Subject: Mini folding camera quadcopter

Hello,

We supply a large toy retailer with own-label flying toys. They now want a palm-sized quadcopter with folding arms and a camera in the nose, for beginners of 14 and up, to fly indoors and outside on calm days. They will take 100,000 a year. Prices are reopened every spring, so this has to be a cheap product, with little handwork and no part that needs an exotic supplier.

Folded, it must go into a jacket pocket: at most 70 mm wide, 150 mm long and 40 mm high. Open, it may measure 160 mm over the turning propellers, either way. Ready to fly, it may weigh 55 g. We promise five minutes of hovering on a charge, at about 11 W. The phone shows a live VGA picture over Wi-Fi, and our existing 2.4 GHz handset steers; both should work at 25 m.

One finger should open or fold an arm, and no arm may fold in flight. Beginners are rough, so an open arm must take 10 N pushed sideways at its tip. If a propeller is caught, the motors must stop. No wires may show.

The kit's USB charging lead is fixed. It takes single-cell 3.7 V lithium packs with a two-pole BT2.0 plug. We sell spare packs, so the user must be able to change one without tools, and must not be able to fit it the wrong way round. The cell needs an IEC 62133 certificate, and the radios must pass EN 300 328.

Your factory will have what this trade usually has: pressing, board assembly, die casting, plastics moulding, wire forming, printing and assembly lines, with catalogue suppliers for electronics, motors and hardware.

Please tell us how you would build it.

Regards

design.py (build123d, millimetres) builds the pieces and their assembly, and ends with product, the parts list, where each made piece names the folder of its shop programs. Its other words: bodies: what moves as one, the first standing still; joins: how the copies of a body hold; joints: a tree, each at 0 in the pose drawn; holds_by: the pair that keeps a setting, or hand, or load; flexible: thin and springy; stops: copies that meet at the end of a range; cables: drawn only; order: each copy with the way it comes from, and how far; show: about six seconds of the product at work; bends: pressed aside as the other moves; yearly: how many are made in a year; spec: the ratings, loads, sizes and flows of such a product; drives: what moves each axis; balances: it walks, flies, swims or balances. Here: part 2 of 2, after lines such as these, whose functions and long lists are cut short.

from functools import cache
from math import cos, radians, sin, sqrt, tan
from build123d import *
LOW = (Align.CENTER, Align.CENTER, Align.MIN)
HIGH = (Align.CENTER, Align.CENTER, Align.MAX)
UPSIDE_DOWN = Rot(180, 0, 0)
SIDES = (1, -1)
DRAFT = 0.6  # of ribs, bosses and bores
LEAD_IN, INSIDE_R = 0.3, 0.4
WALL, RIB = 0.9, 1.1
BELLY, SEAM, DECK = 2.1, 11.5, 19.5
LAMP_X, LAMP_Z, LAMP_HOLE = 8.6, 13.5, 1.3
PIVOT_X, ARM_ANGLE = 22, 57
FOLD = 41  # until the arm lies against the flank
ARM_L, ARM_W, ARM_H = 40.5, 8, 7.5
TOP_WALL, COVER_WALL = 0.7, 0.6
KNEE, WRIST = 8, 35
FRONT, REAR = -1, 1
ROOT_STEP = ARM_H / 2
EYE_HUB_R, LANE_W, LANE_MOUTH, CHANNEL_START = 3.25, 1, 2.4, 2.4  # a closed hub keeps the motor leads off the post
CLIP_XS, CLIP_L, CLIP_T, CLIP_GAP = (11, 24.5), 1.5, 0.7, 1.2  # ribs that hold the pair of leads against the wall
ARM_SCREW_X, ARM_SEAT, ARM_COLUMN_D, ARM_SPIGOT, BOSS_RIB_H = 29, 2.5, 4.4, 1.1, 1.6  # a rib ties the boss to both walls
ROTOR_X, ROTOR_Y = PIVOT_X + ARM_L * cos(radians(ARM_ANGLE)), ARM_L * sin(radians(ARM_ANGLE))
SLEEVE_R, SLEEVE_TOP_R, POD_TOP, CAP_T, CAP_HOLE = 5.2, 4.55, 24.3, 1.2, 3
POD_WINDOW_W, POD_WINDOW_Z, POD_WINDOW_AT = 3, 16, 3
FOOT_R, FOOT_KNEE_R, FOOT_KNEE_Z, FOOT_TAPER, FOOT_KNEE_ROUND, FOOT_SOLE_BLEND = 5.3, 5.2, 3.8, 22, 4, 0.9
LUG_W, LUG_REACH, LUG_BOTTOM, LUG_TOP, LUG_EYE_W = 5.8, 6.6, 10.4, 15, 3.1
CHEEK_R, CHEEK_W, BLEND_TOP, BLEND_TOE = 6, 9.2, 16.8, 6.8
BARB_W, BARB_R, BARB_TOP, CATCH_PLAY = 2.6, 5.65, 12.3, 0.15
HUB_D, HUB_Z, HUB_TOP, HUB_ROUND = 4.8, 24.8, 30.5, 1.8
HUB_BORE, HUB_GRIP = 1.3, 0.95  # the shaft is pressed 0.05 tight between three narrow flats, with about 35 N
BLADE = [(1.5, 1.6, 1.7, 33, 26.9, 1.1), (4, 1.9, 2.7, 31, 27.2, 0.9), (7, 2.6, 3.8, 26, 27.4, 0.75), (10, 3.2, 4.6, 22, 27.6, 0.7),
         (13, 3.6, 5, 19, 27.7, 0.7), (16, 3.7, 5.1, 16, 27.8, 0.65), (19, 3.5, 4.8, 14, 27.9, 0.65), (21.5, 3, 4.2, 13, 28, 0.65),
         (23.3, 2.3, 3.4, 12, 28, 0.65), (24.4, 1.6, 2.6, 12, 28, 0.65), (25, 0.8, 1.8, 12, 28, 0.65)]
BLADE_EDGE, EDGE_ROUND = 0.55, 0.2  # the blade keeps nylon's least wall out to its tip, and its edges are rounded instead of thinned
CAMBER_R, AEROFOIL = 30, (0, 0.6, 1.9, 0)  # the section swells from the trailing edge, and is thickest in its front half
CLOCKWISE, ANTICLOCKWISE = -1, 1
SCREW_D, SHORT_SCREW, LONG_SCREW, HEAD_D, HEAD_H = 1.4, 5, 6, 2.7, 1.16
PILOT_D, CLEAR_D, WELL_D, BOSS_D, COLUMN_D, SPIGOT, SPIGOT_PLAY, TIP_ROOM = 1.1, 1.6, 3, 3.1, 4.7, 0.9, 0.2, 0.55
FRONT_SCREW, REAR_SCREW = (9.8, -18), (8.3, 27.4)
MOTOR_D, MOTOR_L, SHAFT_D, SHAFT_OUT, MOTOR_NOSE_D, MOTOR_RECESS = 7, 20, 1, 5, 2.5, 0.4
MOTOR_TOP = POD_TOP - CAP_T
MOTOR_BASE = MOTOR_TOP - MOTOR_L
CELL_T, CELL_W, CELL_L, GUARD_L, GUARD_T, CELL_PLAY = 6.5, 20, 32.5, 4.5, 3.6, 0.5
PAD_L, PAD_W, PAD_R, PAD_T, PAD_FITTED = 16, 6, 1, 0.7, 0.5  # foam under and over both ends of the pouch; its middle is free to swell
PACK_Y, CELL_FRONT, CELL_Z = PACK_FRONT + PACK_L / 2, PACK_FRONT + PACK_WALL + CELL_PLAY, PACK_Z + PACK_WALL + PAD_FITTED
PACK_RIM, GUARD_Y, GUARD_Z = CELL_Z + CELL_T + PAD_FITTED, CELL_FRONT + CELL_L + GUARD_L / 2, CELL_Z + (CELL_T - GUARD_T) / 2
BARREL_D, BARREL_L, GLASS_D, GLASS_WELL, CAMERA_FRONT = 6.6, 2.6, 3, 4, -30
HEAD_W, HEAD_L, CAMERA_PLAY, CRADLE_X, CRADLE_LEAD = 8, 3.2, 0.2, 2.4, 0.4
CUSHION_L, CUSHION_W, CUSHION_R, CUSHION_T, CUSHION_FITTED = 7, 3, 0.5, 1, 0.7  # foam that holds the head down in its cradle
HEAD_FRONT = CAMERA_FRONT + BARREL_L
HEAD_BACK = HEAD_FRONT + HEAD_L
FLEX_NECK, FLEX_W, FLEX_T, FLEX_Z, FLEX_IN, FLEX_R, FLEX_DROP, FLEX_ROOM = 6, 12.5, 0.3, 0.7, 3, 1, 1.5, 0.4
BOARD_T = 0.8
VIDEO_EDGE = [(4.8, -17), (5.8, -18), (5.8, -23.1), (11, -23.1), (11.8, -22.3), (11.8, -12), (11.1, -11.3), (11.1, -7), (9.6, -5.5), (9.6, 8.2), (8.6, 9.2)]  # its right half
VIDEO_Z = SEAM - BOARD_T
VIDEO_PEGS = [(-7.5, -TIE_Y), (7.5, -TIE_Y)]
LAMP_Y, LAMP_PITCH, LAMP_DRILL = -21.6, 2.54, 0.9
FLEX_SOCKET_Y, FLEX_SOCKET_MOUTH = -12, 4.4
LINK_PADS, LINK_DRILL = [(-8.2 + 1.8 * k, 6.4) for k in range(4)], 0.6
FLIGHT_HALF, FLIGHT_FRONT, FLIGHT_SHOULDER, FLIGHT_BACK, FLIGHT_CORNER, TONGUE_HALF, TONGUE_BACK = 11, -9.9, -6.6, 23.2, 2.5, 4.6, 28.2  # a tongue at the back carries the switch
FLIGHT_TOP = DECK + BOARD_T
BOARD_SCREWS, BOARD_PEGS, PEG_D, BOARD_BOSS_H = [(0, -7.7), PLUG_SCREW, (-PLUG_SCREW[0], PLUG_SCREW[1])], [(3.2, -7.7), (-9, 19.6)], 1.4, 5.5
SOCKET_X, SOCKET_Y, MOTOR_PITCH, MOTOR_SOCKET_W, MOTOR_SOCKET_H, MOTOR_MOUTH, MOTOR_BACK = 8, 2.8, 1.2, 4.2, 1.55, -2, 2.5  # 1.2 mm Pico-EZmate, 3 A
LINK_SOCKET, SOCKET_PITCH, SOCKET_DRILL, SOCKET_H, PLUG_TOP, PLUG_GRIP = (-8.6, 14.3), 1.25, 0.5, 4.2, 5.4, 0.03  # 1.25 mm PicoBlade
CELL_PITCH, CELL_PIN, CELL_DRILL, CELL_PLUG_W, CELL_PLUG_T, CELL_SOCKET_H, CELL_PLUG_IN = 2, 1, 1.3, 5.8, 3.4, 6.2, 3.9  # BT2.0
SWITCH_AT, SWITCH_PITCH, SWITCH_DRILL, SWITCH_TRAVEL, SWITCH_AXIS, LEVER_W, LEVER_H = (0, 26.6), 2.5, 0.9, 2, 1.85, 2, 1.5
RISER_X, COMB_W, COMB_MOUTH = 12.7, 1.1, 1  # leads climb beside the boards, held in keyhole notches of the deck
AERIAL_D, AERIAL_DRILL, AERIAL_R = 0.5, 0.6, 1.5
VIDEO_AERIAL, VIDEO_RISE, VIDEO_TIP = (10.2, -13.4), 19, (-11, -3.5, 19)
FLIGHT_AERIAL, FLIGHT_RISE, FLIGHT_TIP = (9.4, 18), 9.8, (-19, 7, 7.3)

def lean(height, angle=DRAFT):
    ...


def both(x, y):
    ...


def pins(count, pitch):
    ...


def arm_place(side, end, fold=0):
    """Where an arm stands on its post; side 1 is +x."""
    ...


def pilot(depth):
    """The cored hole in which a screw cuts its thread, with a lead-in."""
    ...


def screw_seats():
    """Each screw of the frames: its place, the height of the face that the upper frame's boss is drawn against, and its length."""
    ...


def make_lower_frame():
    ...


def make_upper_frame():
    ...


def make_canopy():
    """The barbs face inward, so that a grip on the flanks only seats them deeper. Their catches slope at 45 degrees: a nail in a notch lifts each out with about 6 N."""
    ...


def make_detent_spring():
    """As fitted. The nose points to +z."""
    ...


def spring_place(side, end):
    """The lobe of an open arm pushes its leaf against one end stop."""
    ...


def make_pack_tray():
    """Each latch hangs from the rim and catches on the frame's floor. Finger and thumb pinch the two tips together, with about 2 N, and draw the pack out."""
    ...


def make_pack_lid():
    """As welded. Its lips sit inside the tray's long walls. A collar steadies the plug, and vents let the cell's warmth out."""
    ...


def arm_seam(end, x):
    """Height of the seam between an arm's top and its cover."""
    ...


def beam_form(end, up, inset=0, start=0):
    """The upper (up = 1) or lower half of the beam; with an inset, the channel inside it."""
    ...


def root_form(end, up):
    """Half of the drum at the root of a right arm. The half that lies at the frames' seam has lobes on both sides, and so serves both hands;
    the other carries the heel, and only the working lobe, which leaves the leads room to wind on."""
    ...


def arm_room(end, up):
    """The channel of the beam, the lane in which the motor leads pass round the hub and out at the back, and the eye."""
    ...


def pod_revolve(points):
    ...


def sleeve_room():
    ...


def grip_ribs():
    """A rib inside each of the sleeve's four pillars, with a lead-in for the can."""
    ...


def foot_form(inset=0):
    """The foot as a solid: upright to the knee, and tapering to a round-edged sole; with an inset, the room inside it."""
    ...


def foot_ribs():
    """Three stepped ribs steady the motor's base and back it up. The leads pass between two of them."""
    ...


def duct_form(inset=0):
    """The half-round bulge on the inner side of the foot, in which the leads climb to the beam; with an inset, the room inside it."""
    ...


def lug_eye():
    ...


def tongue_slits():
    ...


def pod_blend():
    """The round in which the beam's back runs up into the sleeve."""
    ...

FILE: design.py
def arm_top(end):
    """The upper shell of an arm, with the motor's sleeve."""
    seam = arm_seam(end, ARM_SCREW_X)
    boss_foot, roof = seam - ARM_SEAT + WALL, seam + ARM_H / 2 - TOP_WALL
    with BuildPart() as barb:  # for the cover's lug, and round like it
        add(pod_revolve([(SLEEVE_R - 0.4, SEAM), (BARB_R, SEAM), (BARB_R, BARB_TOP), (SLEEVE_R - 0.4, BARB_TOP)]))
        with Locations((ARM_L + BARB_R, 0, SEAM)):
            Box(3, BARB_W, BARB_TOP - SEAM, align=LOW, mode=Mode.INTERSECT)
    with BuildPart() as top:
        with Locations((ARM_L, 0, SEAM)):
            Cone(SLEEVE_R, SLEEVE_TOP_R, POD_TOP - SEAM, align=LOW)
        fillet(top.edges().sort_by(Axis.Z)[-1], 0.5)
        add(pod_blend())
        with BuildSketch(Plane.XY.offset(POD_WINDOW_Z)):
            with Locations((ARM_L, 0)):
                with PolarLocations(POD_WINDOW_AT + 1.5, 4, 45):
                    Rectangle(3, POD_WINDOW_W)
        extrude(amount=POD_TOP - POD_WINDOW_Z, taper=-DRAFT, mode=Mode.SUBTRACT)
        add(tongue_slits(), mode=Mode.SUBTRACT)
        add(barb.part)
        add(beam_form(end, 1, start=CHANNEL_START / 2))
        add(root_form(end, 1))
        add(arm_room(end, 1), mode=Mode.SUBTRACT)
        add(sleeve_room(), mode=Mode.SUBTRACT)
        add(grip_ribs())
        for x in CLIP_XS:
            with BuildSketch(Plane.XY.offset(arm_seam(end, x) + 0.3)):
                with Locations(*[(x, side * (ARM_W / 2 - TOP_WALL - CLIP_GAP - CLIP_T / 2)) for side in SIDES]):
                    Rectangle(CLIP_L, CLIP_T)
            extrude(amount=ARM_H / 2 - TOP_WALL)
        with BuildSketch(Plane.XY.offset(roof - BOSS_RIB_H)):
            with Locations((ARM_SCREW_X, 0)):
                Rectangle(RIB, ARM_W)
        rib = extrude(amount=ARM_H / 2, mode=Mode.PRIVATE)
        add(rib & beam_form(end, 1, TOP_WALL / 2))
        with Locations((ARM_SCREW_X, 0, boss_foot)):
            Cone(BOSS_D / 2 - 0.1, BOSS_D / 2 - 0.05, roof + 0.4 - boss_foot, align=LOW)
            add(pilot(SHORT_SCREW - WALL + TIP_ROOM), mode=Mode.SUBTRACT)
    return top.part


def arm_cover(end):
    """The lower shell of an arm, with the foot."""
    seam = arm_seam(end, ARM_SCREW_X)
    seat = seam - ARM_SEAT
    with BuildPart() as column:  # for the screw; its foot follows the sloping floor
        with Locations((ARM_SCREW_X, 0, seat + WALL + ARM_SPIGOT)):
            Cylinder(ARM_COLUMN_D / 2, ARM_H / 2, align=HIGH)
        add(beam_form(end, -1, COVER_WALL / 2), mode=Mode.INTERSECT)
    with BuildPart() as ramp:  # leads the barb in
        add(pod_revolve([(0, LUG_TOP - 1.4), (FOOT_R, LUG_TOP - 1.4), (BARB_R + 0.25, LUG_TOP), (0, LUG_TOP)]))
        with Locations((ARM_L + LUG_REACH, 0, SEAM)):
            Box(LUG_REACH, LUG_EYE_W, LUG_TOP, align=LOW, mode=Mode.INTERSECT)
    with BuildPart() as lug:
        add(pod_revolve([(0, LUG_BOTTOM), (CHEEK_R, LUG_BOTTOM), (CHEEK_R, SEAM), (CHEEK_R - 0.05, LUG_TOP), (0, LUG_TOP)]))
        with BuildSketch(Plane.YZ.offset(ARM_L)):  # its cheeks slope down round the sleeve
            cheek = [(CHEEK_W / 2, LUG_BOTTOM), (CHEEK_W / 2, SEAM), (CHEEK_W / 2 - 0.6, LUG_TOP - 1.5), (LUG_W / 2 - 0.2, LUG_TOP - 0.1)]
            Polygon(*cheek, *[(-y, z) for y, z in reversed(cheek)], align=None)
        extrude(amount=LUG_REACH, mode=Mode.INTERSECT)
        with BuildSketch(Plane.XY.offset(LUG_BOTTOM)) as plan:
            with Locations((ARM_L + LUG_REACH - 1.5, 0)):
                Rectangle(3, LUG_W)
            fillet(plan.vertices().group_by(Axis.X)[-1], 0.5)
        extrude(amount=LUG_TOP - LUG_BOTTOM, taper=1)
        add(pod_revolve([(0, SEAM), (FOOT_R, SEAM), (FOOT_R + lean(LUG_TOP - SEAM), LUG_TOP), (0, LUG_TOP)]), mode=Mode.SUBTRACT)
        add(ramp.part, mode=Mode.SUBTRACT)
        add(lug_eye(), mode=Mode.SUBTRACT)
        add(pod_revolve([(FOOT_R, LUG_BOTTOM), (FOOT_R + 3, LUG_BOTTOM), (FOOT_R + 3, LUG_BOTTOM + 1.5)]), mode=Mode.SUBTRACT)  # its underside slopes down to the foot
    with BuildPart() as cover:
        add(foot_form())
        add(duct_form())
        add(lug.part)
        add(beam_form(end, -1))
        add(root_form(end, -1))
        add(arm_room(end, -1), mode=Mode.SUBTRACT)
        add(foot_form(COVER_WALL), mode=Mode.SUBTRACT)
        add(duct_form(COVER_WALL), mode=Mode.SUBTRACT)
        add(foot_ribs())
        add(column.part)
        with Locations((ARM_SCREW_X, 0, seat)):
            Cylinder(WELL_D / 2, ARM_H / 2, align=HIGH, mode=Mode.SUBTRACT)
            Cylinder(CLEAR_D / 2, WALL, align=LOW, mode=Mode.SUBTRACT)
            with Locations((0, 0, WALL)):
                Cylinder(BOSS_D / 2, ARM_SPIGOT, align=LOW, mode=Mode.SUBTRACT)
    return cover.part


def left_hand(piece):
    with BuildPart() as left:
        add(piece)
        mirror(about=Plane.XZ, mode=Mode.REPLACE)
    return left.part


def make_front_arm_top():
    return arm_top(FRONT)


def make_front_right_arm_cover():
    return arm_cover(FRONT)


def make_front_left_arm_cover():
    return left_hand(arm_cover(FRONT))


def make_rear_right_arm_top():
    return arm_top(REAR)


def make_rear_left_arm_top():
    return left_hand(arm_top(REAR))


def make_rear_arm_cover():
    return arm_cover(REAR)


# ---------------------------------------------------------------- Propellers


def camber(hand, lead, trail, pitch, z, lift=0, swell=0):
    """Control points of a blade section's mean line, or of a face that lies lift above it at the edges and swell more where it is thickest."""
    chord = lead + trail
    sags = [trail**2, trail * (trail - 2 * lead) / 3, lead * (lead - 2 * trail) / 3, lead**2]
    places = [k * chord / 3 - trail for k in range(4)]
    return [(hand * y, z + lift + swell * share + lean(y, pitch) - sag / (2 * CAMBER_R)) for y, sag, share in zip(places, sags, AEROFOIL)]


def propeller(hand):
    sections = []
    for radius, lead, trail, pitch, z, thick in BLADE:
        tail, *_, nose = camber(hand, lead, trail, pitch, z)
        back, face = (camber(hand, lead - EDGE_ROUND, trail - EDGE_ROUND, pitch, z, up * BLADE_EDGE / 2, up * (thick - BLADE_EDGE) / 2) for up in SIDES)
        with BuildSketch(Plane.YZ.offset(radius)) as section:
            with BuildLine():
                Bezier(*back)
                ThreePointArc(back[-1], nose, face[-1])
                Bezier(*reversed(face))
                ThreePointArc(face[0], tail, back[0])
            make_face()
        sections.append(section.sketch)
    with BuildPart() as rotor:
        with Locations((0, 0, HUB_Z)):
            Cylinder(HUB_D / 2, HUB_TOP - HUB_Z, align=LOW, rotation=(0, 0, 90))
        fillet(rotor.edges().sort_by(Axis.Z)[-1], HUB_ROUND)
        blade = loft(sections, mode=Mode.PRIVATE)
        with PolarLocations(0, 2):
            add(blade)
        with BuildSketch(Plane.XY.offset(HUB_Z)):  # pressed on until the shaft's end meets the floor of the bore
            Circle(HUB_BORE / 2)
            RegularPolygon(HUB_GRIP / 2, 3, major_radius=False, mode=Mode.INTERSECT)
        extrude(amount=MOTOR_TOP + SHAFT_OUT - HUB_Z, mode=Mode.SUBTRACT)
        with Locations((0, 0, HUB_Z)):
            Cone(HUB_BORE / 2 + 0.15, HUB_GRIP / 2 - 0.05, 0.45, align=LOW, mode=Mode.SUBTRACT)
    return rotor.part


def make_clockwise_propeller():
    return propeller(CLOCKWISE)


def make_anticlockwise_propeller():
    return propeller(ANTICLOCKWISE)


# ---------------------------------------------------------------- Boards and pads


def flight_outline(tongue=True):
    x, c = FLIGHT_HALF, FLIGHT_CORNER
    right = [(TONGUE_HALF + 0.8, FLIGHT_FRONT), (x - c - 0.8, FLIGHT_SHOULDER), (x, FLIGHT_SHOULDER), (x, FLIGHT_BACK - c), (x - c, FLIGHT_BACK)]
    if tongue:
        right += [(TONGUE_HALF + 0.8, FLIGHT_BACK), (TONGUE_HALF, FLIGHT_BACK + 0.8), (TONGUE_HALF, TONGUE_BACK)]
    return right + [(-x, y) for x, y in reversed(right)]


def video_outline():
    return VIDEO_EDGE + [(-x, y) for x, y in reversed(VIDEO_EDGE)]


def socket_at(side, end):
    """A motor's socket. The leads leave the back of the root, so the front motors' sockets are the rear pair."""
    return side * SOCKET_X, -end * SOCKET_Y


def bare_board(outline, holes):
    with BuildPart() as board:
        with BuildSketch():
            Polygon(*outline, align=None)
            for diameter, places in holes:
                with Locations(*places):
                    Circle(diameter / 2, mode=Mode.SUBTRACT)
        extrude(amount=BOARD_T)
    return board.part


def make_flight_board():
    return bare_board(flight_outline(), [
        (CLEAR_D, BOARD_SCREWS + BOARD_PEGS),
        (SOCKET_DRILL, [(LINK_SOCKET[0], LINK_SOCKET[1] + off) for off in pins(4, SOCKET_PITCH)]),
        (CELL_DRILL, [(off, GUARD_Y) for off in pins(2, CELL_PITCH)]),
        (SWITCH_DRILL, [(SWITCH_AT[0] + off, SWITCH_AT[1]) for off in pins(3, SWITCH_PITCH)]),
        (AERIAL_DRILL, [FLIGHT_AERIAL])])


def make_video_board():
    return bare_board(video_outline(), [
        (CLEAR_D, both(*FRONT_SCREW) + VIDEO_PEGS),
        (LAMP_DRILL, [(side * LAMP_X + off, LAMP_Y) for side in SIDES for off in pins(2, LAMP_PITCH)]),
        (LINK_DRILL, LINK_PADS),
        (AERIAL_DRILL, [VIDEO_AERIAL])])


def make_foam_pad():
    with BuildPart() as pad:
        with BuildSketch():
            RectangleRounded(PAD_L, PAD_W, PAD_R)
        extrude(amount=PAD_T)
    return pad.part


def make_camera_cushion():
    with BuildPart() as cushion:
        with BuildSketch():
            RectangleRounded(CUSHION_L, CUSHION_W, CUSHION_R)
        extrude(amount=CUSHION_T)
    return cushion.part


# ---------------------------------------------------------------- Bought parts


def make_motor_can():
    with BuildPart() as can:
        Cylinder(MOTOR_D / 2, MOTOR_L, align=HIGH)
        fillet(can.edges().group_by(Axis.Z)[-1], 0.4)
        Cylinder(MOTOR_NOSE_D / 2, 0.5, align=LOW)
        with Locations((0, 0, -MOTOR_L)):  # the brush cap lies inside the rim
            Cylinder(MOTOR_D / 2 - 0.5, MOTOR_RECESS, align=LOW, mode=Mode.SUBTRACT)
        with Locations((0, 0, 0.5)):
            Cylinder(SHAFT_D / 2 + 0.03, MOTOR_L - 2.45, align=HIGH, mode=Mode.SUBTRACT)
    return can.part


def make_motor_shaft():
    with BuildPart() as shaft:
        with Locations((0, 0, SHAFT_OUT)):
            Cylinder(SHAFT_D / 2, SHAFT_OUT + MOTOR_L - 3, align=HIGH)
        chamfer(shaft.edges().group_by(Axis.Z)[-1], 0.1)
    return shaft.part


def screw(length):
    point = 0.8 * SCREW_D
    with BuildPart() as body:
        Cylinder(HEAD_D / 2, HEAD_H, align=LOW)
        fillet(body.edges().group_by(Axis.Z)[-1], 0.5)
        Cylinder(SCREW_D / 2, length - point, align=HIGH)
        with Locations((0, 0, point - length)):
            Cone(0.15, SCREW_D / 2, point, align=HIGH)
        with Locations((0, 0, HEAD_H)):  # cross recess
            Box(1.5, 0.35, 0.6, align=HIGH, mode=Mode.SUBTRACT)
            Box(0.35, 1.5, 0.6, align=HIGH, mode=Mode.SUBTRACT)
    return body.part


def make_short_screw():
    return screw(SHORT_SCREW)


def make_long_screw():
    return screw(LONG_SCREW)


def make_cell():
    with BuildPart() as cell:
        Box(CELL_W, CELL_L, CELL_T, align=(Align.CENTER, Align.MIN, Align.MIN))
        fillet(cell.edges().filter_by(Axis.Y), 0.3 * CELL_T)
        fillet(cell.faces().sort_by(Axis.Y)[0].edges(), 0.6)
    return cell.part


def make_cell_protection():
    with BuildPart() as guard:
        with Locations((0, CELL_L + GUARD_L / 2, CELL_T / 2)):
            Box(CELL_W - 1.5, GUARD_L, GUARD_T)
        fillet(guard.faces().sort_by(Axis.Y)[-1].edges(), 0.5)
    return guard.part


def make_camera_head():
    """The lens barrel points to -y from the front of the square holder."""
    with BuildPart() as head:
        Box(HEAD_W, HEAD_L, HEAD_W, align=(Align.CENTER, Align.MIN, Align.CENTER))
        with BuildSketch(Plane.XZ):
            Circle(BARREL_D / 2)
        extrude(amount=BARREL_L)
        chamfer(head.edges().group_by(Axis.Y)[0], 0.2)
        with BuildSketch(Plane.XZ.offset(BARREL_L)):
            with PolarLocations(BARREL_D / 2 + 0.3, 6):  # notches for the focusing key
                Circle(0.6)
        extrude(amount=-0.8, mode=Mode.SUBTRACT)
        with BuildSketch(Plane.XZ.offset(BARREL_L)):
            Circle(GLASS_WELL / 2)
        extrude(amount=(GLASS_D - GLASS_WELL) / 2, taper=45, mode=Mode.SUBTRACT)
        with BuildSketch(Plane.XZ.offset(BARREL_L)):
            Circle(GLASS_D / 2)
        extrude(amount=-1.3, mode=Mode.SUBTRACT)
    return head.part


def make_camera_lens():
    with BuildPart() as lens:
        with BuildSketch(Plane.XY):
            with BuildLine():
                Polyline((0, 0.2 - BARREL_L), (0, 1.3 - BARREL_L), (GLASS_D / 2, 1.3 - BARREL_L), (GLASS_D / 2, 0.5 - BARREL_L))
                TangentArc((0, 0.2 - BARREL_L), (GLASS_D / 2, 0.5 - BARREL_L), tangent=(1, 0))
            make_face()
        revolve(axis=Axis.Y)
    return lens.part


def make_camera_flex():
    end, leave, level, low = FLEX_SOCKET_Y - FLEX_SOCKET_MOUTH + FLEX_IN - HEAD_FRONT, HEAD_L - FLEX_T / 2, FLEX_Z + FLEX_T / 2, -HEAD_W / 2 - FLEX_DROP
    rise = leave + 2 * FLEX_R + FLEX_T
    right = [(FLEX_NECK / 2, 0), (FLEX_NECK / 2, rise + 2), (FLEX_W / 2, rise + 4.2), (FLEX_W / 2, end)]
    with BuildPart() as flex:
        with BuildSketch(Plane.YZ):
            with BuildLine():
                FilletPolyline((leave, -HEAD_W / 2), (leave, low), (rise, low), (rise, level), (end, level), radius=FLEX_R)
            trace(line_width=FLEX_T)
        extrude(amount=FLEX_W, both=True)
        with BuildSketch():
            Polygon(*right, *[(-x, y) for x, y in reversed(right)], align=None)
        extrude(amount=HEAD_W, both=True, mode=Mode.INTERSECT)
    return flex.part


def make_flex_socket():
    with BuildPart() as socket:
        with Locations((0, -FLEX_SOCKET_MOUTH, 0)):
            Box(15.1, 5.6, 2, align=(Align.CENTER, Align.MIN, Align.MIN))
            with Locations((0, 0, FLEX_Z)):
                Box(FLEX_W + 0.06, FLEX_IN, FLEX_T - PLUG_GRIP, align=(Align.CENTER, Align.MIN, Align.MIN), mode=Mode.SUBTRACT)
        with Locations((0, 1.7, 0)):
            with GridLocations(0.5, 0, 24, 1):
                Box(0.2, 1, 0.2, align=LOW)
    return socket.part


def make_nose_lamp():
    """A 3 mm lamp that lies on the board and points to -y."""
    axis, stand_off = LAMP_Z - SEAM, 1.27
    with BuildPart() as lamp:
        with BuildSketch(Plane.XZ.offset(stand_off)):
            with Locations((0, axis)):
                Circle(1.5)
        extrude(amount=5.2)
        fillet(lamp.edges().group_by(Axis.Y)[0], 1.4)
        with BuildSketch(Plane.XZ.offset(stand_off)):
            with Locations((0, axis)):
                Circle(1.9)
        extrude(amount=1)
        with GridLocations(LAMP_PITCH, 0, 2, 1):
            with Locations((0, 0.25, axis)):
                Box(0.5, stand_off + 0.5, 0.5, align=(Align.CENTER, Align.MAX, Align.CENTER))
            with Locations((0, 0, axis)):
                Box(0.5, 0.5, axis + BOARD_T + 0.8, align=HIGH)
    return lamp.part


def make_video_socket():
    length = 3 * SOCKET_PITCH + 3
    with BuildPart() as socket:
        with Locations((0, 0.45, 0)):
            Box(length, 3.2, SOCKET_H, align=LOW)
        with Locations((0, 0.45, 1)):
            Box(length - 1, 2.3, SOCKET_H, align=LOW, mode=Mode.SUBTRACT)
            with Locations((0, 1.3, 0)):  # keyway
                Box(0.9, 1, SOCKET_H, align=LOW, mode=Mode.SUBTRACT)
        with GridLocations(SOCKET_PITCH, 0, 4, 1):
            with Locations((0, 0, -BOARD_T - 0.8)):
                Cylinder(0.2, BOARD_T + 4, align=LOW)
    return socket.part


def make_video_plug():
    length = 3 * SOCKET_PITCH + 3
    with BuildPart() as plug:
        with Locations((0, 0.45, 1)):
            Box(length - 1 + PLUG_GRIP, 2.3, PLUG_TOP - 1, align=LOW)
            with Locations((0, 1.3, 0)):  # key
                Box(0.8, 0.5, PLUG_TOP - 1, align=LOW)
        with Locations((0, 0.45, PLUG_TOP)):
            Box(length, 2.3, 0.6, align=HIGH)
        with GridLocations(SOCKET_PITCH, 0, 4, 1):
            Cylinder(0.2, SOCKET_H - 1, align=LOW, mode=Mode.SUBTRACT)
    return plug.part


def motor_plug_form(grip):
    """Its nose is a key, and its ears take the pull of the leads."""
    half = MOTOR_SOCKET_W / 2 - 0.6 + grip
    right = [(half, MOTOR_MOUTH), (half, -0.6), (half + 0.3, -0.6), (half + 0.3, 0.4), (half, 0.4), (half, MOTOR_BACK - 1), (0.5, MOTOR_BACK - 1), (0.5, MOTOR_BACK - 0.5)]
    with BuildPart() as form:
        with BuildSketch(Plane.XY.offset(0.3)):
            Polygon(*right, *[(-x, y) for x, y in reversed(right)], align=None)
        extrude(amount=MOTOR_SOCKET_H - 0.3)
    return form.part


def make_motor_socket():
    """The plug is pressed in from above, and its leads leave toward -y. Without its contacts"""
    with BuildPart() as socket:
        with Locations((0, (MOTOR_MOUTH + MOTOR_BACK) / 2, 0)):
            Box(MOTOR_SOCKET_W, MOTOR_BACK - MOTOR_MOUTH, MOTOR_SOCKET_H - 0.15, align=LOW)
        add(motor_plug_form(0), mode=Mode.SUBTRACT)
    return socket.part


def make_motor_plug():
    return motor_plug_form(PLUG_GRIP / 2)


def keyed_face(z, inset, y=0):
    """The face of the cell's connector: square on one side and bevelled on the other, so that it goes in one way only."""
    with BuildSketch(Plane.XY.offset(z)) as face:
        with Locations((0, y)):
            Rectangle(CELL_PLUG_W - 2 * inset, CELL_PLUG_T - 2 * inset)
        chamfer(face.vertices().group_by(Axis.X)[-1], 0.8 - inset / 2)
    return face.sketch


def make_cell_socket():
    """It hangs under the board, with its mouth down."""
    with BuildPart() as socket:
        extrude(keyed_face(0, 0), amount=-CELL_SOCKET_H)
        extrude(keyed_face(-CELL_SOCKET_H, 0.5), amount=CELL_PLUG_IN + 0.1, mode=Mode.SUBTRACT)
        loft([keyed_face(-CELL_SOCKET_H, 0.2), keyed_face(0.4 - CELL_SOCKET_H, 0.5)], mode=Mode.SUBTRACT)
        with Locations(*[(x, 0, BOARD_T + 0.8) for x in pins(2, CELL_PITCH)]):
            Cylinder(CELL_PIN / 2, BOARD_T + CELL_SOCKET_H, align=HIGH)
    return socket.part


def make_cell_plug():
    """It stands on the protection board."""
    shoulder = DECK - CELL_SOCKET_H - GUARD_Z - GUARD_T
    with BuildPart() as plug:
        extrude(keyed_face(0, 0), amount=shoulder)
        extrude(keyed_face(shoulder, 0.55), amount=CELL_PLUG_IN)
        chamfer(plug.edges().group_by(Axis.Z)[-1], LEAD_IN)
        with Locations(*[(x, 0, shoulder) for x in pins(2, CELL_PITCH)]):
            Cylinder((CELL_PIN - PLUG_GRIP) / 2, CELL_PLUG_IN, align=LOW, mode=Mode.SUBTRACT)
    return plug.part


def make_switch_body():
    with BuildPart() as body:
        with Locations(Location((0, 0, SWITCH_AXIS), (90, 0, 0))):
            Box(8.1, 3.3, 3.5)
            with Locations((0, 0, 0.4)):  # steel frame
                Box(8.5, 2 * SWITCH_AXIS, 2.7)
            with Locations((0, 0, 1.75)):
                Box(LEVER_W + SWITCH_TRAVEL + 0.2, LEVER_H + 0.2, 2, mode=Mode.SUBTRACT)
        with Locations(*[(x, 0, -1.2) for x in pins(3, SWITCH_PITCH)]):
            Box(0.6, 0.4, 4)
    return body.part


def make_switch_lever():
    with BuildPart() as lever:
        with Locations(Location((-SWITCH_TRAVEL / 2, -0.8, SWITCH_AXIS), (90, 0, 0))):
            Box(LEVER_W, LEVER_H, 4.95, align=LOW)
    return lever.part


def wire_aerial(rise, tip):
    """A quarter wave of solid wire for 2.4 GHz. Its end is clipped flush with the board."""
    with BuildPart() as aerial:
        with BuildLine():
            FilletPolyline((0, 0, -BOARD_T), (0, 0, rise), tip, radius=AERIAL_R)
        with BuildSketch(Plane.XY.offset(-BOARD_T)):
            Circle(AERIAL_D / 2)
        sweep()
    return aerial.part


def make_aerial():
    return wire_aerial(FLIGHT_RISE, FLIGHT_TIP)


def make_video_aerial():
    return wire_aerial(VIDEO_RISE, VIDEO_TIP)


# ---------------------------------------------------------------- Places

# Each corner: its name, side, end, the hand of its rotor and the angle at which the propeller stands
CORNERS = [("front right", 1, FRONT, CLOCKWISE, 48), ("front left", -1, FRONT, ANTICLOCKWISE, 120), ("rear right", 1, REAR, ANTICLOCKWISE, 132), ("rear left", -1, REAR, CLOCKWISE, 39)]


def socket_place(x, y):
    return Location((x, y, FLIGHT_TOP), 90 if x > 0 else -90)


def arms(which=None):
    return [(arm_place(side, end), end) for _, side, end, _, _ in CORNERS if which in (None, end)]


def rotors(which):
    return [Location((side * ROTOR_X, end * ROTOR_Y, 0), angle) for _, side, end, hand, angle in CORNERS if hand == which]


if __name__ == "__main__":
    front_top, rear_cover = make_front_arm_top(), make_rear_arm_cover()
    clockwise, anticlockwise, can, shaft = make_clockwise_propeller(), make_anticlockwise_propeller(), make_motor_can(), make_motor_shaft()
    short_screw, long_screw, pad, lamp = make_short_screw(), make_long_screw(), make_foam_pad(), make_nose_lamp()
    motor_socket, motor_plug, spring = make_motor_socket(), make_motor_plug(), make_detent_spring()
    assembly = Compound(children=[
        Location() * make_lower_frame(),  # Lower frame-1
        Location() * make_upper_frame(),  # Upper frame-1
        Location() * make_canopy(),  # Canopy-1
        *[place * front_top for place, _ in arms(FRONT)],  # Front arm top
        arm_place(1, FRONT) * make_front_right_arm_cover(),  # Front right arm cover-1
        arm_place(-1, FRONT) * make_front_left_arm_cover(),  # Front left arm cover-1
        arm_place(1, REAR) * make_rear_right_arm_top(),  # Rear right arm top-1
        arm_place(-1, REAR) * make_rear_left_arm_top(),  # Rear left arm top-1
        *[place * rear_cover for place, _ in arms(REAR)],  # Rear arm cover
        *[place * Pos(ARM_L, 0, MOTOR_TOP) * can for place, _ in arms()],  # Motor can
        *[place * Pos(ARM_L, 0, MOTOR_TOP) * shaft for place, _ in arms()],  # Motor shaft
        *[place * clockwise for place in rotors(CLOCKWISE)],  # Clockwise propeller
        *[place * anticlockwise for place in rotors(ANTICLOCKWISE)],  # Anticlockwise propeller
        *[place * Pos(ARM_SCREW_X, 0, arm_seam(end, ARM_SCREW_X) - ARM_SEAT) * UPSIDE_DOWN * short_screw for place, end in arms()],  # Short screw
        *[Pos(*at, FLIGHT_TOP) * short_screw for at in BOARD_SCREWS],  # Short screw
        *[Pos(*at, face - WALL) * UPSIDE_DOWN * short_screw for at, face, length in screw_seats() if length == SHORT_SCREW],  # Short screw
        *[Pos(*at, face - WALL) * UPSIDE_DOWN * long_screw for at, face, length in screw_seats() if length == LONG_SCREW],  # Long screw
        *[spring_place(side, end) * spring for _, side, end, _, _ in CORNERS],  # Detent spring
        Location() * make_pack_tray(),  # Pack tray-1
        Location() * make_pack_lid(),  # Pack lid-1
        *[Pos(0, CELL_FRONT + CELL_L / 2 + end * (CELL_L / 2 - PAD_W + 2), z) * pad for z in (CELL_Z - PAD_T, CELL_Z + CELL_T) for end in (FRONT, REAR)],  # Foam pad
        Pos(0, CELL_FRONT, CELL_Z) * make_cell(),  # Cell-1
        Pos(0, CELL_FRONT, CELL_Z) * make_cell_protection(),  # Cell protection-1
        Pos(0, 0, VIDEO_Z) * make_video_board(),  # Video board-1
        Pos(0, FLEX_SOCKET_Y, SEAM) * make_flex_socket(),  # Flex socket-1
        *[Pos(*at, SEAM) * lamp for at in both(LAMP_X, LAMP_Y)],  # Nose lamp
        Pos(*VIDEO_AERIAL, SEAM) * make_video_aerial(),  # Video aerial-1
        Pos(0, HEAD_FRONT, SEAM) * make_camera_head(),  # Camera head-1
        Pos(0, HEAD_FRONT, SEAM) * make_camera_lens(),  # Camera lens-1
        Pos(0, HEAD_FRONT, SEAM) * make_camera_flex(),  # Camera flex-1
        Pos(0, (HEAD_FRONT + HEAD_BACK) / 2, SEAM + HEAD_W / 2) * make_camera_cushion(),  # Camera cushion-1
        Pos(0, 0, DECK) * make_flight_board(),  # Flight board-1
        Pos(*FLIGHT_AERIAL, FLIGHT_TOP) * make_aerial(),  # Aerial-1
        *[socket_place(*socket_at(side, end)) * motor_socket for _, side, end, _, _ in CORNERS],  # Motor socket
        *[socket_place(*socket_at(side, end)) * motor_plug for _, side, end, _, _ in CORNERS],  # Motor plug
        socket_place(*LINK_SOCKET) * make_video_socket(),  # Video socket-1
        socket_place(*LINK_SOCKET) * make_video_plug(),  # Video plug-1
        Pos(0, GUARD_Y, DECK) * make_cell_socket(),  # Cell socket-1

        Pos(0, GUARD_Y, GUARD_Z + GUARD_T) * make_cell_plug(),  # Cell plug-1
        Pos(*SWITCH_AT, DECK) * UPSIDE_DOWN * make_switch_body(),  # Switch body-1
        Pos(*SWITCH_AT, DECK) * UPSIDE_DOWN * make_switch_lever(),  # Switch lever-1
    ])


# ---------------------------------------------------------------- Cables

MOTOR_WIRE, LINK_WIRE = 0.6, 0.5  # 28 and 30 AWG, thin-walled
CELL_TAB, CELL_TAB_X = 0.1, 4.5  # flat strips
ARCH_Z = FLIGHT_TOP + PLUG_TOP + 0.4
UP, DOWN = (0, 0, 1), (0, 0, -1)


def station(body, point, way, place=Location()):
    at = (place * Pos(*point)).position
    return [body, [round(v, 2) for v in at], [round(v, 2) for v in ((place * Pos(*(Vector(point) + Vector(way)))).position - at).normalized()]]


def motor_lead(name, side, end, k):
    """One of a pair (k is 1 or -1): from the brush cap up the duct, through the clips, outboard round the hub, and in a slack loop past the detent leaf to the plug."""
    place, arm, out, root, slope = arm_place(side, end), f"{name} arm", -side * end, arm_seam(end, 0), end * ROOT_STEP / (WRIST - KNEE)
    half, lane, ring = k * MOTOR_WIRE / 2, ARM_W / 2 - TOP_WALL - CLIP_GAP / 2, EYE_HUB_R + LANE_W / 2
    height = root + end * 1.5 + half
    in_pod = [((ARM_L, 4 * half, MOTOR_BASE + MOTOR_RECESS), DOWN), ((ARM_L - 2, 2 * half, 1.5), (-1, -0.25 * k, 0)), ((ARM_L - 4.6, half, 4.1), UP),
              ((ARM_L - 4.6, 0.3 + half, 8.8), (0, 0.2, 1)), ((ARM_L - 7, 1.9 + half, arm_seam(end, ARM_L - 7) + 0.8), (-1, 0.3, 0.1))]
    in_beam = [((x, lane + half, arm_seam(end, x) + 0.9), (-1, 0, slope)) for x in (ARM_SCREW_X, *reversed(CLIP_XS))]
    in_root = [((5.4, lane + half / 2, root + end * 1.2 + half), (-1, 0, 0)), ((2.5, 2.8, height), (-1, 0.4, 0)),
               *[((ring * cos(radians(a)), ring * sin(radians(a)), height), (-sin(radians(a)), cos(radians(a)), 0)) for a in (90, 125)]]
    in_arm = [station(arm, (x, out * y, z), (dx, out * dy, dz), place) for (x, y, z), (dx, dy, dz) in in_pod + in_beam + in_root]
    if end == FRONT:
        loop = [((18.5, 6.6, 5.4 + half), (-1, 0.15, -0.2)), ((15.1, 6.7, 5.1 + half), (-1, 0, 0)), ((RISER_X - 0.3, 5.9 + half, 8.1), (0, -0.3, 1)), ((RISER_X - 0.2, SOCKET_Y + half, 14), UP)]
    else:
        loop = [((18.5, 6.3, 17.2 + half), (-1, 0.25, 0)), ((15, 7, 17.3 + half), (-1, 0.2, 0)), ((RISER_X - 0.2 - half, 7.4, 14.6 + half), DOWN),
                ((RISER_X - 0.3 - half, 5.1, 12.3 + half), (0, -1, 0)), ((RISER_X - 0.2 - half, SOCKET_Y, 14.6 + half), UP)]
    to_plug = [((RISER_X, SOCKET_Y + half, DECK - WALL), UP), ((SOCKET_X - MOTOR_MOUTH, SOCKET_Y + k * MOTOR_PITCH / 2, FLIGHT_TOP + 0.95), (-1, 0, 0))]
    in_frame = [station("frame", (side * x, -end * y, z), (side * dx, -end * dy, dz)) for (x, y, z), (dx, dy, dz) in loop + to_plug]
    return {"d": MOTOR_WIRE, "finish": "black pvc", "through": in_arm + in_frame}


def cell_tab(side):
    """One pole of the pouch, folded over onto its pad on the protection board."""
    x, seal, pad = side * CELL_TAB_X, CELL_FRONT + CELL_L, GUARD_Z + GUARD_T
    return {"d": CELL_TAB, "finish": "nickel", "through": [station("frame", (x, seal, pad + 0.6), (0, 1, 0)), station("frame", (x, GUARD_Y, pad), (0, 1, -0.5))]}


def video_lead(k, colour):
    """From the video board back to its notch in the deck, and over into the plug."""
    (x, y), (plug_x, plug_y), radius = LINK_PADS[k], LINK_SOCKET, (RISER_X + LINK_SOCKET[0]) / 2
    lane, pin = plug_y + pins(4, LINK_WIRE)[k], plug_y + pins(4, SOCKET_PITCH)[k]
    through = [((x, y, SEAM), UP), ((x / 2 - 4.5, lane - 2, 14.8), (-0.6, 1, 0.1)), ((-RISER_X, lane, DECK - WALL), UP), ((-RISER_X, pin, ARCH_Z), UP),
               ((plug_x - radius, pin, ARCH_Z + radius), (1, 0, 0)), ((plug_x, pin, FLIGHT_TOP + PLUG_TOP), DOWN)]
    return {"d": LINK_WIRE, "finish": f"{colour} pvc", "through": [station("frame", *at) for at in through]}


# ---------------------------------------------------------------- Product

MOTOR = "coreless motor 7 x 20, shaft 1, 3.7 V, 48000 rpm, black leads 100 of 28 AWG"  # a white dot on the base marks the anticlockwise kind; the maker fits the plugs, as both leads are black
CELL = "lithium polymer pouch cell 652035, 3.7 V, 325 mAh, 40 C, with 15 A protection board"
CAMERA = "camera module OV2640 with JPEG encoder, 8 x 8 head, 24-way flex, 3.3, 2.8 and 1.2 V"
SWITCH = "slide switch SPDT, 8.5 x 3.7, 2 mm travel, lever 4, right angle, 0.5 A"
PARKED = 70  # angle of the propellers from x when the arms are folded


def corner(k):
    """Names and joints of one arm."""
    name, side, end, hand, angle = CORNERS[k]
    twin, handed = k % 2 + 1, f"{name.capitalize()} arm"
    top, cover = (f"Front arm top-{twin}", f"{handed} cover-1") if end == FRONT else (f"{handed} top-1", f"Rear arm cover-{twin}")
    turn = side * end
    return {"name": name, "side": side, "end": end, "hand": hand, "top": top, "cover": cover, "can": f"Motor can-{k + 1}", "shaft": f"Motor shaft-{k + 1}", "screw": f"Short screw-{k + 1}",
            "propeller": f"{'Clockwise' if hand == CLOCKWISE else 'Anticlockwise'} propeller-{k // 2 + 1}", "socket": f"Motor socket-{k + 1}", "plug": f"Motor plug-{k + 1}", "spring": f"Detent spring-{k + 1}",
            "toothed": top if end == FRONT else cover, "heeled": cover if end == FRONT else top, "frame": "Lower frame-1" if end == FRONT else "Upper frame-1", "turn": turn,
            "park": (hand * (-turn * PARKED - angle - turn * FOLD)) % 180}


def put(copies, way=UP, travel=25):
    return {"put": copies, "from": list(way), "travel": travel}


ARMS = [corner(k) for k in range(4)]
BLACK = "black plastic"

product = {
    "name": "Mini folding camera quadcopter",
    "yearly": 100000,
    "pieces": {
        "Lower frame": {"folder": "lower_frame", "material": "ABS", "finish": BLACK},
        "Upper frame": {"folder": "upper_frame", "material": "ABS", "finish": BLACK},
        "Canopy": {"folder": "canopy", "material": "PP", "finish": "#f05a0a plastic"},
        "Front arm top": {"folder": "front_arm_top", "material": "PA6", "finish": BLACK},
        "Front right arm cover": {"folder": "front_right_arm_cover", "material": "PA6", "finish": BLACK},
        "Front left arm cover": {"folder": "front_left_arm_cover", "material": "PA6", "finish": BLACK},
        "Rear right arm top": {"folder": "rear_right_arm_top", "material": "PA6", "finish": BLACK},
        "Rear left arm top": {"folder": "rear_left_arm_top", "material": "PA6", "finish": BLACK},
        "Rear arm cover": {"folder": "rear_arm_cover", "material": "PA6", "finish": BLACK},
        "Clockwise propeller": {"folder": "clockwise_propeller", "material": "PA6", "finish": BLACK},
        "Anticlockwise propeller": {"folder": "anticlockwise_propeller", "material": "PA6", "finish": BLACK},
        "Flight board": {"folder": "flight_board", "material": "FR4", "finish": "green"},
        "Video board": {"folder": "video_board", "material": "FR4", "finish": "blue"},
        "Foam pad": {"folder": "foam_pad", "material": "foam", "finish": "black foam"},
        "Camera cushion": {"folder": "camera_cushion", "material": "foam", "finish": "black foam"},
        "Detent spring": {"folder": "detent_spring", "material": "stainless spring steel 301", "finish": "steel", "flexible": True},
        "Pack tray": {"folder": "pack_tray", "material": "PA6", "finish": BLACK},
        "Pack lid": {"folder": "pack_lid", "material": "PA6", "finish": BLACK},
        "Motor can": {"bought": MOTOR, "material": "steel, nickel plated", "finish": "nickel", "grams": 3.31},
        "Motor shaft": {"bought": MOTOR, "material": "stainless steel", "finish": "steel", "grams": 0.18},
        "Short screw": {"bought": f"TAPPING {SCREW_D}x{SHORT_SCREW}"},
        "Long screw": {"bought": f"TAPPING {SCREW_D}x{LONG_SCREW}"},
        "Cell": {"bought": CELL, "material": "foil pouch, lithium polymer", "finish": "silver foil", "grams": 7.9},
        "Cell protection": {"bought": CELL, "material": "circuit board under polyimide tape", "finish": "yellow tape", "grams": 0.4},
        "Camera head": {"bought": CAMERA, "material": "PC", "finish": BLACK, "grams": 0.3},
        "Camera lens": {"bought": CAMERA, "material": "glass", "finish": "#8a2038 plastic", "grams": 0.02},
        "Camera flex": {"bought": CAMERA, "material": "polyimide", "finish": "#c07818 plastic", "grams": 0.04, "flexible": True},
        "Flex socket": {"bought": "FPC socket FH12, 24 ways, 0.5 mm pitch", "material": "LCP", "finish": "beige plastic", "grams": 0.2},
        "Nose lamp": {"bought": "LED 3 mm white, right angle, 3 V 20 mA", "material": "epoxy", "finish": "clear", "grams": 0.08},
        "Aerial": {"bought": "wire aerial 0.5 x 31, 2.4 GHz", "material": "copper wire in pvc", "finish": "black pvc", "grams": 0.02, "flexible": True},
        "Video aerial": {"bought": "wire aerial 0.5 x 31, 2.4 GHz, for Wi-Fi", "material": "copper wire in pvc", "finish": "black pvc", "grams": 0.02, "flexible": True},
        "Motor socket": {"bought": "Pico-EZmate socket 78171, 2 ways, 1.2 mm pitch, 3 A", "material": "LCP", "finish": BLACK, "grams": 0.04},
        "Motor plug": {"bought": "Pico-EZmate plug 78172, 2 ways, 1.2 mm pitch, 3 A", "material": "LCP", "finish": "white plastic", "grams": 0.03},
        "Video socket": {"bought": "PicoBlade socket 53047, 4 ways, 1.25 mm pitch", "material": "PA66", "finish": "white plastic", "grams": 0.08},
        "Video plug": {"bought": "PicoBlade plug 51021, 4 ways, 1.25 mm pitch", "material": "PA66", "finish": "white plastic", "grams": 0.07},
        "Cell socket": {"bought": "BT2.0 socket, straight, 2 ways, 2 mm pitch, 9 A, 15 A in bursts", "material": "PA66", "finish": "white plastic", "grams": 0.15},
        "Cell plug": {"bought": "BT2.0 plug, 2 ways, 2 mm pitch, 9 A, 15 A in bursts", "material": "PA66", "finish": "white plastic", "grams": 0.12},
        "Switch body": {"bought": SWITCH, "material": "zinc steel", "finish": "zinc steel", "grams": 0.24},
        "Switch lever": {"bought": SWITCH, "material": "pom", "finish": BLACK, "grams": 0.04},
    },
    "bodies": {
        "frame": ["Lower frame-1", "Upper frame-1", "Canopy-1"],
        **{f"{a['name']} arm": [a["top"], a["cover"], a["can"], a["screw"]] for a in ARMS},
        **{f"{a['name']} rotor": [a["shaft"], a["propeller"]] for a in ARMS},
        "switch lever": ["Switch lever-1"],
    },
    "joins": [
        ["Canopy-1", "Upper frame-1", "snap"],
        *[join for a in ARMS for join in ([a["can"], a["top"], "press"], [a["cover"], a["top"], "snap"], [a["propeller"], a["shaft"], "press"],
                                          [a["socket"], "Flight board-1", "solder"], [a["plug"], a["socket"], "press"])],
        *[[f"Foam pad-{k}", "Cell-1", "glue"] for k in range(1, 5)],
        ["Pack lid-1", "Pack tray-1", "weld"],
        ["Pack tray-1", "Lower frame-1", "snap"],
        ["Cell plug-1", "Cell protection-1", "solder"],
        ["Camera cushion-1", "Camera head-1", "glue"],
        ["Cell protection-1", "Cell-1", "glue"],  # soldered to the tabs and taped by the cell's maker
        *[[part, "Video board-1", "solder"] for part in ("Flex socket-1", "Nose lamp-1", "Nose lamp-2", "Video aerial-1")],
        *[[part, "Flight board-1", "solder"] for part in ("Video socket-1", "Cell socket-1", "Switch body-1", "Aerial-1")],
        ["Camera flex-1", "Flex socket-1", "press"],  # the socket's flap clamps it
        ["Video plug-1", "Video socket-1", "press"],
        ["Cell plug-1", "Cell socket-1", "press"],
    ],
    "joints": [
        *[{"name": f"{a['name']} fold", "type": "hinge", "on": "frame", "moves": f"{a['name']} arm", "at": [a["side"] * PIVOT_X, 0, arm_seam(a["end"], 0)],
           "axis": [0, 0, a["turn"]], "range": [0, FOLD], "holds_by": [a["spring"], a["toothed"]]} for a in ARMS],
        *[{"name": f"{a['name']} spin", "type": "hinge", "on": f"{a['name']} arm", "moves": f"{a['name']} rotor", "at": [a["side"] * ROTOR_X, a["end"] * ROTOR_Y, MOTOR_TOP],
           "axis": [0, 0, a["hand"]]} for a in ARMS],
        {"name": "switch", "type": "slide", "on": "frame", "moves": "switch lever", "at": [*SWITCH_AT, DECK - SWITCH_AXIS], "axis": [1, 0, 0], "range": [0, SWITCH_TRAVEL],
         "holds_by": ["Switch body-1", "Switch lever-1"]},
    ],
    # Folded, an arm meets the edge of its window, and within half a degree the flank, which takes most of a hand's force
    "stops": [{"joint": f"{a['name']} fold", "at": at, "between": [a[half], a["frame"]]} for a in ARMS for at, half in ((0, "heeled"), (FOLD, "toothed"))],
    "bends": [[a["spring"], a["toothed"]] for a in ARMS],
    # 0.72 mN m an ampere, and 2.7 A stalled. Flat out, with the cell's sag, a rotor lifts 20 g on 1.45 A at 23,000 rpm when the cell is full, and 17 g at half charge:
    # 1.67 and 1.42 times the weight in all. It hovers at 17,800 rpm on 0.94 A
    "drives": [{"joint": f"{a['name']} spin", "by": [a["can"], a["shaft"]], "rated": 0.001, "peak": 0.0019, "speed": 141000, "brake": False} for a in ARMS],
    "balances": True,
    # Rails
    #   VBAT  3.7 V, 3.1 A hovering, 6.2 A flat out, and 11 A for 60 ms if all four motors start at once: the cell (13 A), through its protection board (15 A)
    #         and the BT2.0 plug (9 A, 15 A in bursts), straight into J1 and the planes of the flight board
    #   VSW   3.7 V, 0.4 A: VBAT through the slide switch; feeds U4, and the video board by J6 and four 0.5 mm leads (VSW, GND, TX, RX)
    #   +3V0  3 V, 40 mA: U4; feeds controller U1, gyro U2, receiver U3 and barometer U6, all on the flight board
    #   +3V3  0.3 A: regulator U5 of the video board, behind boost converter U2, which holds 3.6 V however the cell sags; feeds the Wi-Fi chip and the camera's port
    #   +2V8 and +1V2, 15 and 35 mA: U3 and U4 of the video board, from +3V3; feed the camera by its flex. It sends VGA as JPEG: 25 kB a frame, 5 Mbit/s
    # Loads
    #   motors, 1.5 A flat out and 2.7 A stalled: VBAT and low-side MOSFETs Q1 to Q4 (5 A), with freewheel diodes, by J2 to J5 (3 A) and two 28 AWG leads each
    #   each MOSFET has a 15 milliohm shunt to an ADC input of U1, which stops all motors if one draws over 2 A times its drive for 0.3 s (a blocked propeller)
    #   nose lamps, 9 mA each: VSW through resistors on the video board; status lamp, 3 mA: +3V0, pulled down by the controller
    #   stop: with the switch off the gates are pulled low, and all motors stand
    "cables": [
        *[motor_lead(name, side, end, k) for name, side, end, _, _ in CORNERS for k in SIDES],
        *[cell_tab(side) for side in SIDES],
        *[video_lead(k, colour) for k, colour in enumerate(("red", "black", "yellow", "white"))],
    ],
    "order": [
        put(["Lower frame-1"]),
        {"group": "video", "steps": [put(["Video board-1"]), put(["Flex socket-1", "Nose lamp-1", "Nose lamp-2", "Video aerial-1"]),
                                     put(["Camera head-1", "Camera lens-1", "Camera flex-1"], (0, -1, 0))]},
        put(["@video"]),
        put(["Camera cushion-1"]),
        *[step for a in ARMS for step in (
            {"group": a["name"], "steps": [put([a["top"]]), put([a["can"], a["shaft"]], DOWN, 30), put([a["cover"]], DOWN), put([a["screw"]], DOWN)]},
            put([f"@{a['name']}"]), put([a["spring"]]))],
        put(["Upper frame-1"]),
        put([*[f"Short screw-{k}" for k in range(8, 12)], "Long screw-1", "Long screw-2"], DOWN),
        {"group": "flight", "steps": [put(["Flight board-1"]), put([*[a["socket"] for a in ARMS], "Video socket-1", "Aerial-1"]),
                                      put(["Cell socket-1"], DOWN), put(["Switch body-1", "Switch lever-1"], DOWN)]},
        put(["@flight"]),
        put([f"Short screw-{k}" for k in range(5, 8)]),
        put([*[a["plug"] for a in ARMS], "Video plug-1"]),
        put(["Canopy-1"]),
        put([a["propeller"] for a in ARMS]),
        {"group": "cell", "steps": [put(["Cell-1", "Cell protection-1"]), put(["Cell plug-1", "Foam pad-3", "Foam pad-4"]), put(["Foam pad-1", "Foam pad-2"], DOWN)]},
        {"group": "pack", "steps": [put(["Pack tray-1"]), put(["@cell"]), put(["Pack lid-1"])]},
        put(["@pack"], DOWN),
    ],
    "show": [
        {"move": {f"{a['name']} spin": a["park"] for a in ARMS}, "seconds": 0.5},
        {"move": {f"{a['name']} fold": FOLD for a in ARMS}, "seconds": 1},
        {"move": {f"{a['name']} fold": 0 for a in ARMS}, "seconds": 1},
        {"move": {"switch": SWITCH_TRAVEL}, "seconds": 0.4},
        {"light": True, "seconds": 0.3},
        {"move": {f"{a['name']} spin": 3600 for a in ARMS}, "seconds": 3, "steady": True},
    ],
    "spec": {"grams": 48, "volts": 3.7, "watts": 11.5, "run_hours": 0.083,
             "loads": [{"joint": f"{a['name']} fold", "newtons": 10} for a in ARMS]},  # a finger on a pod
}
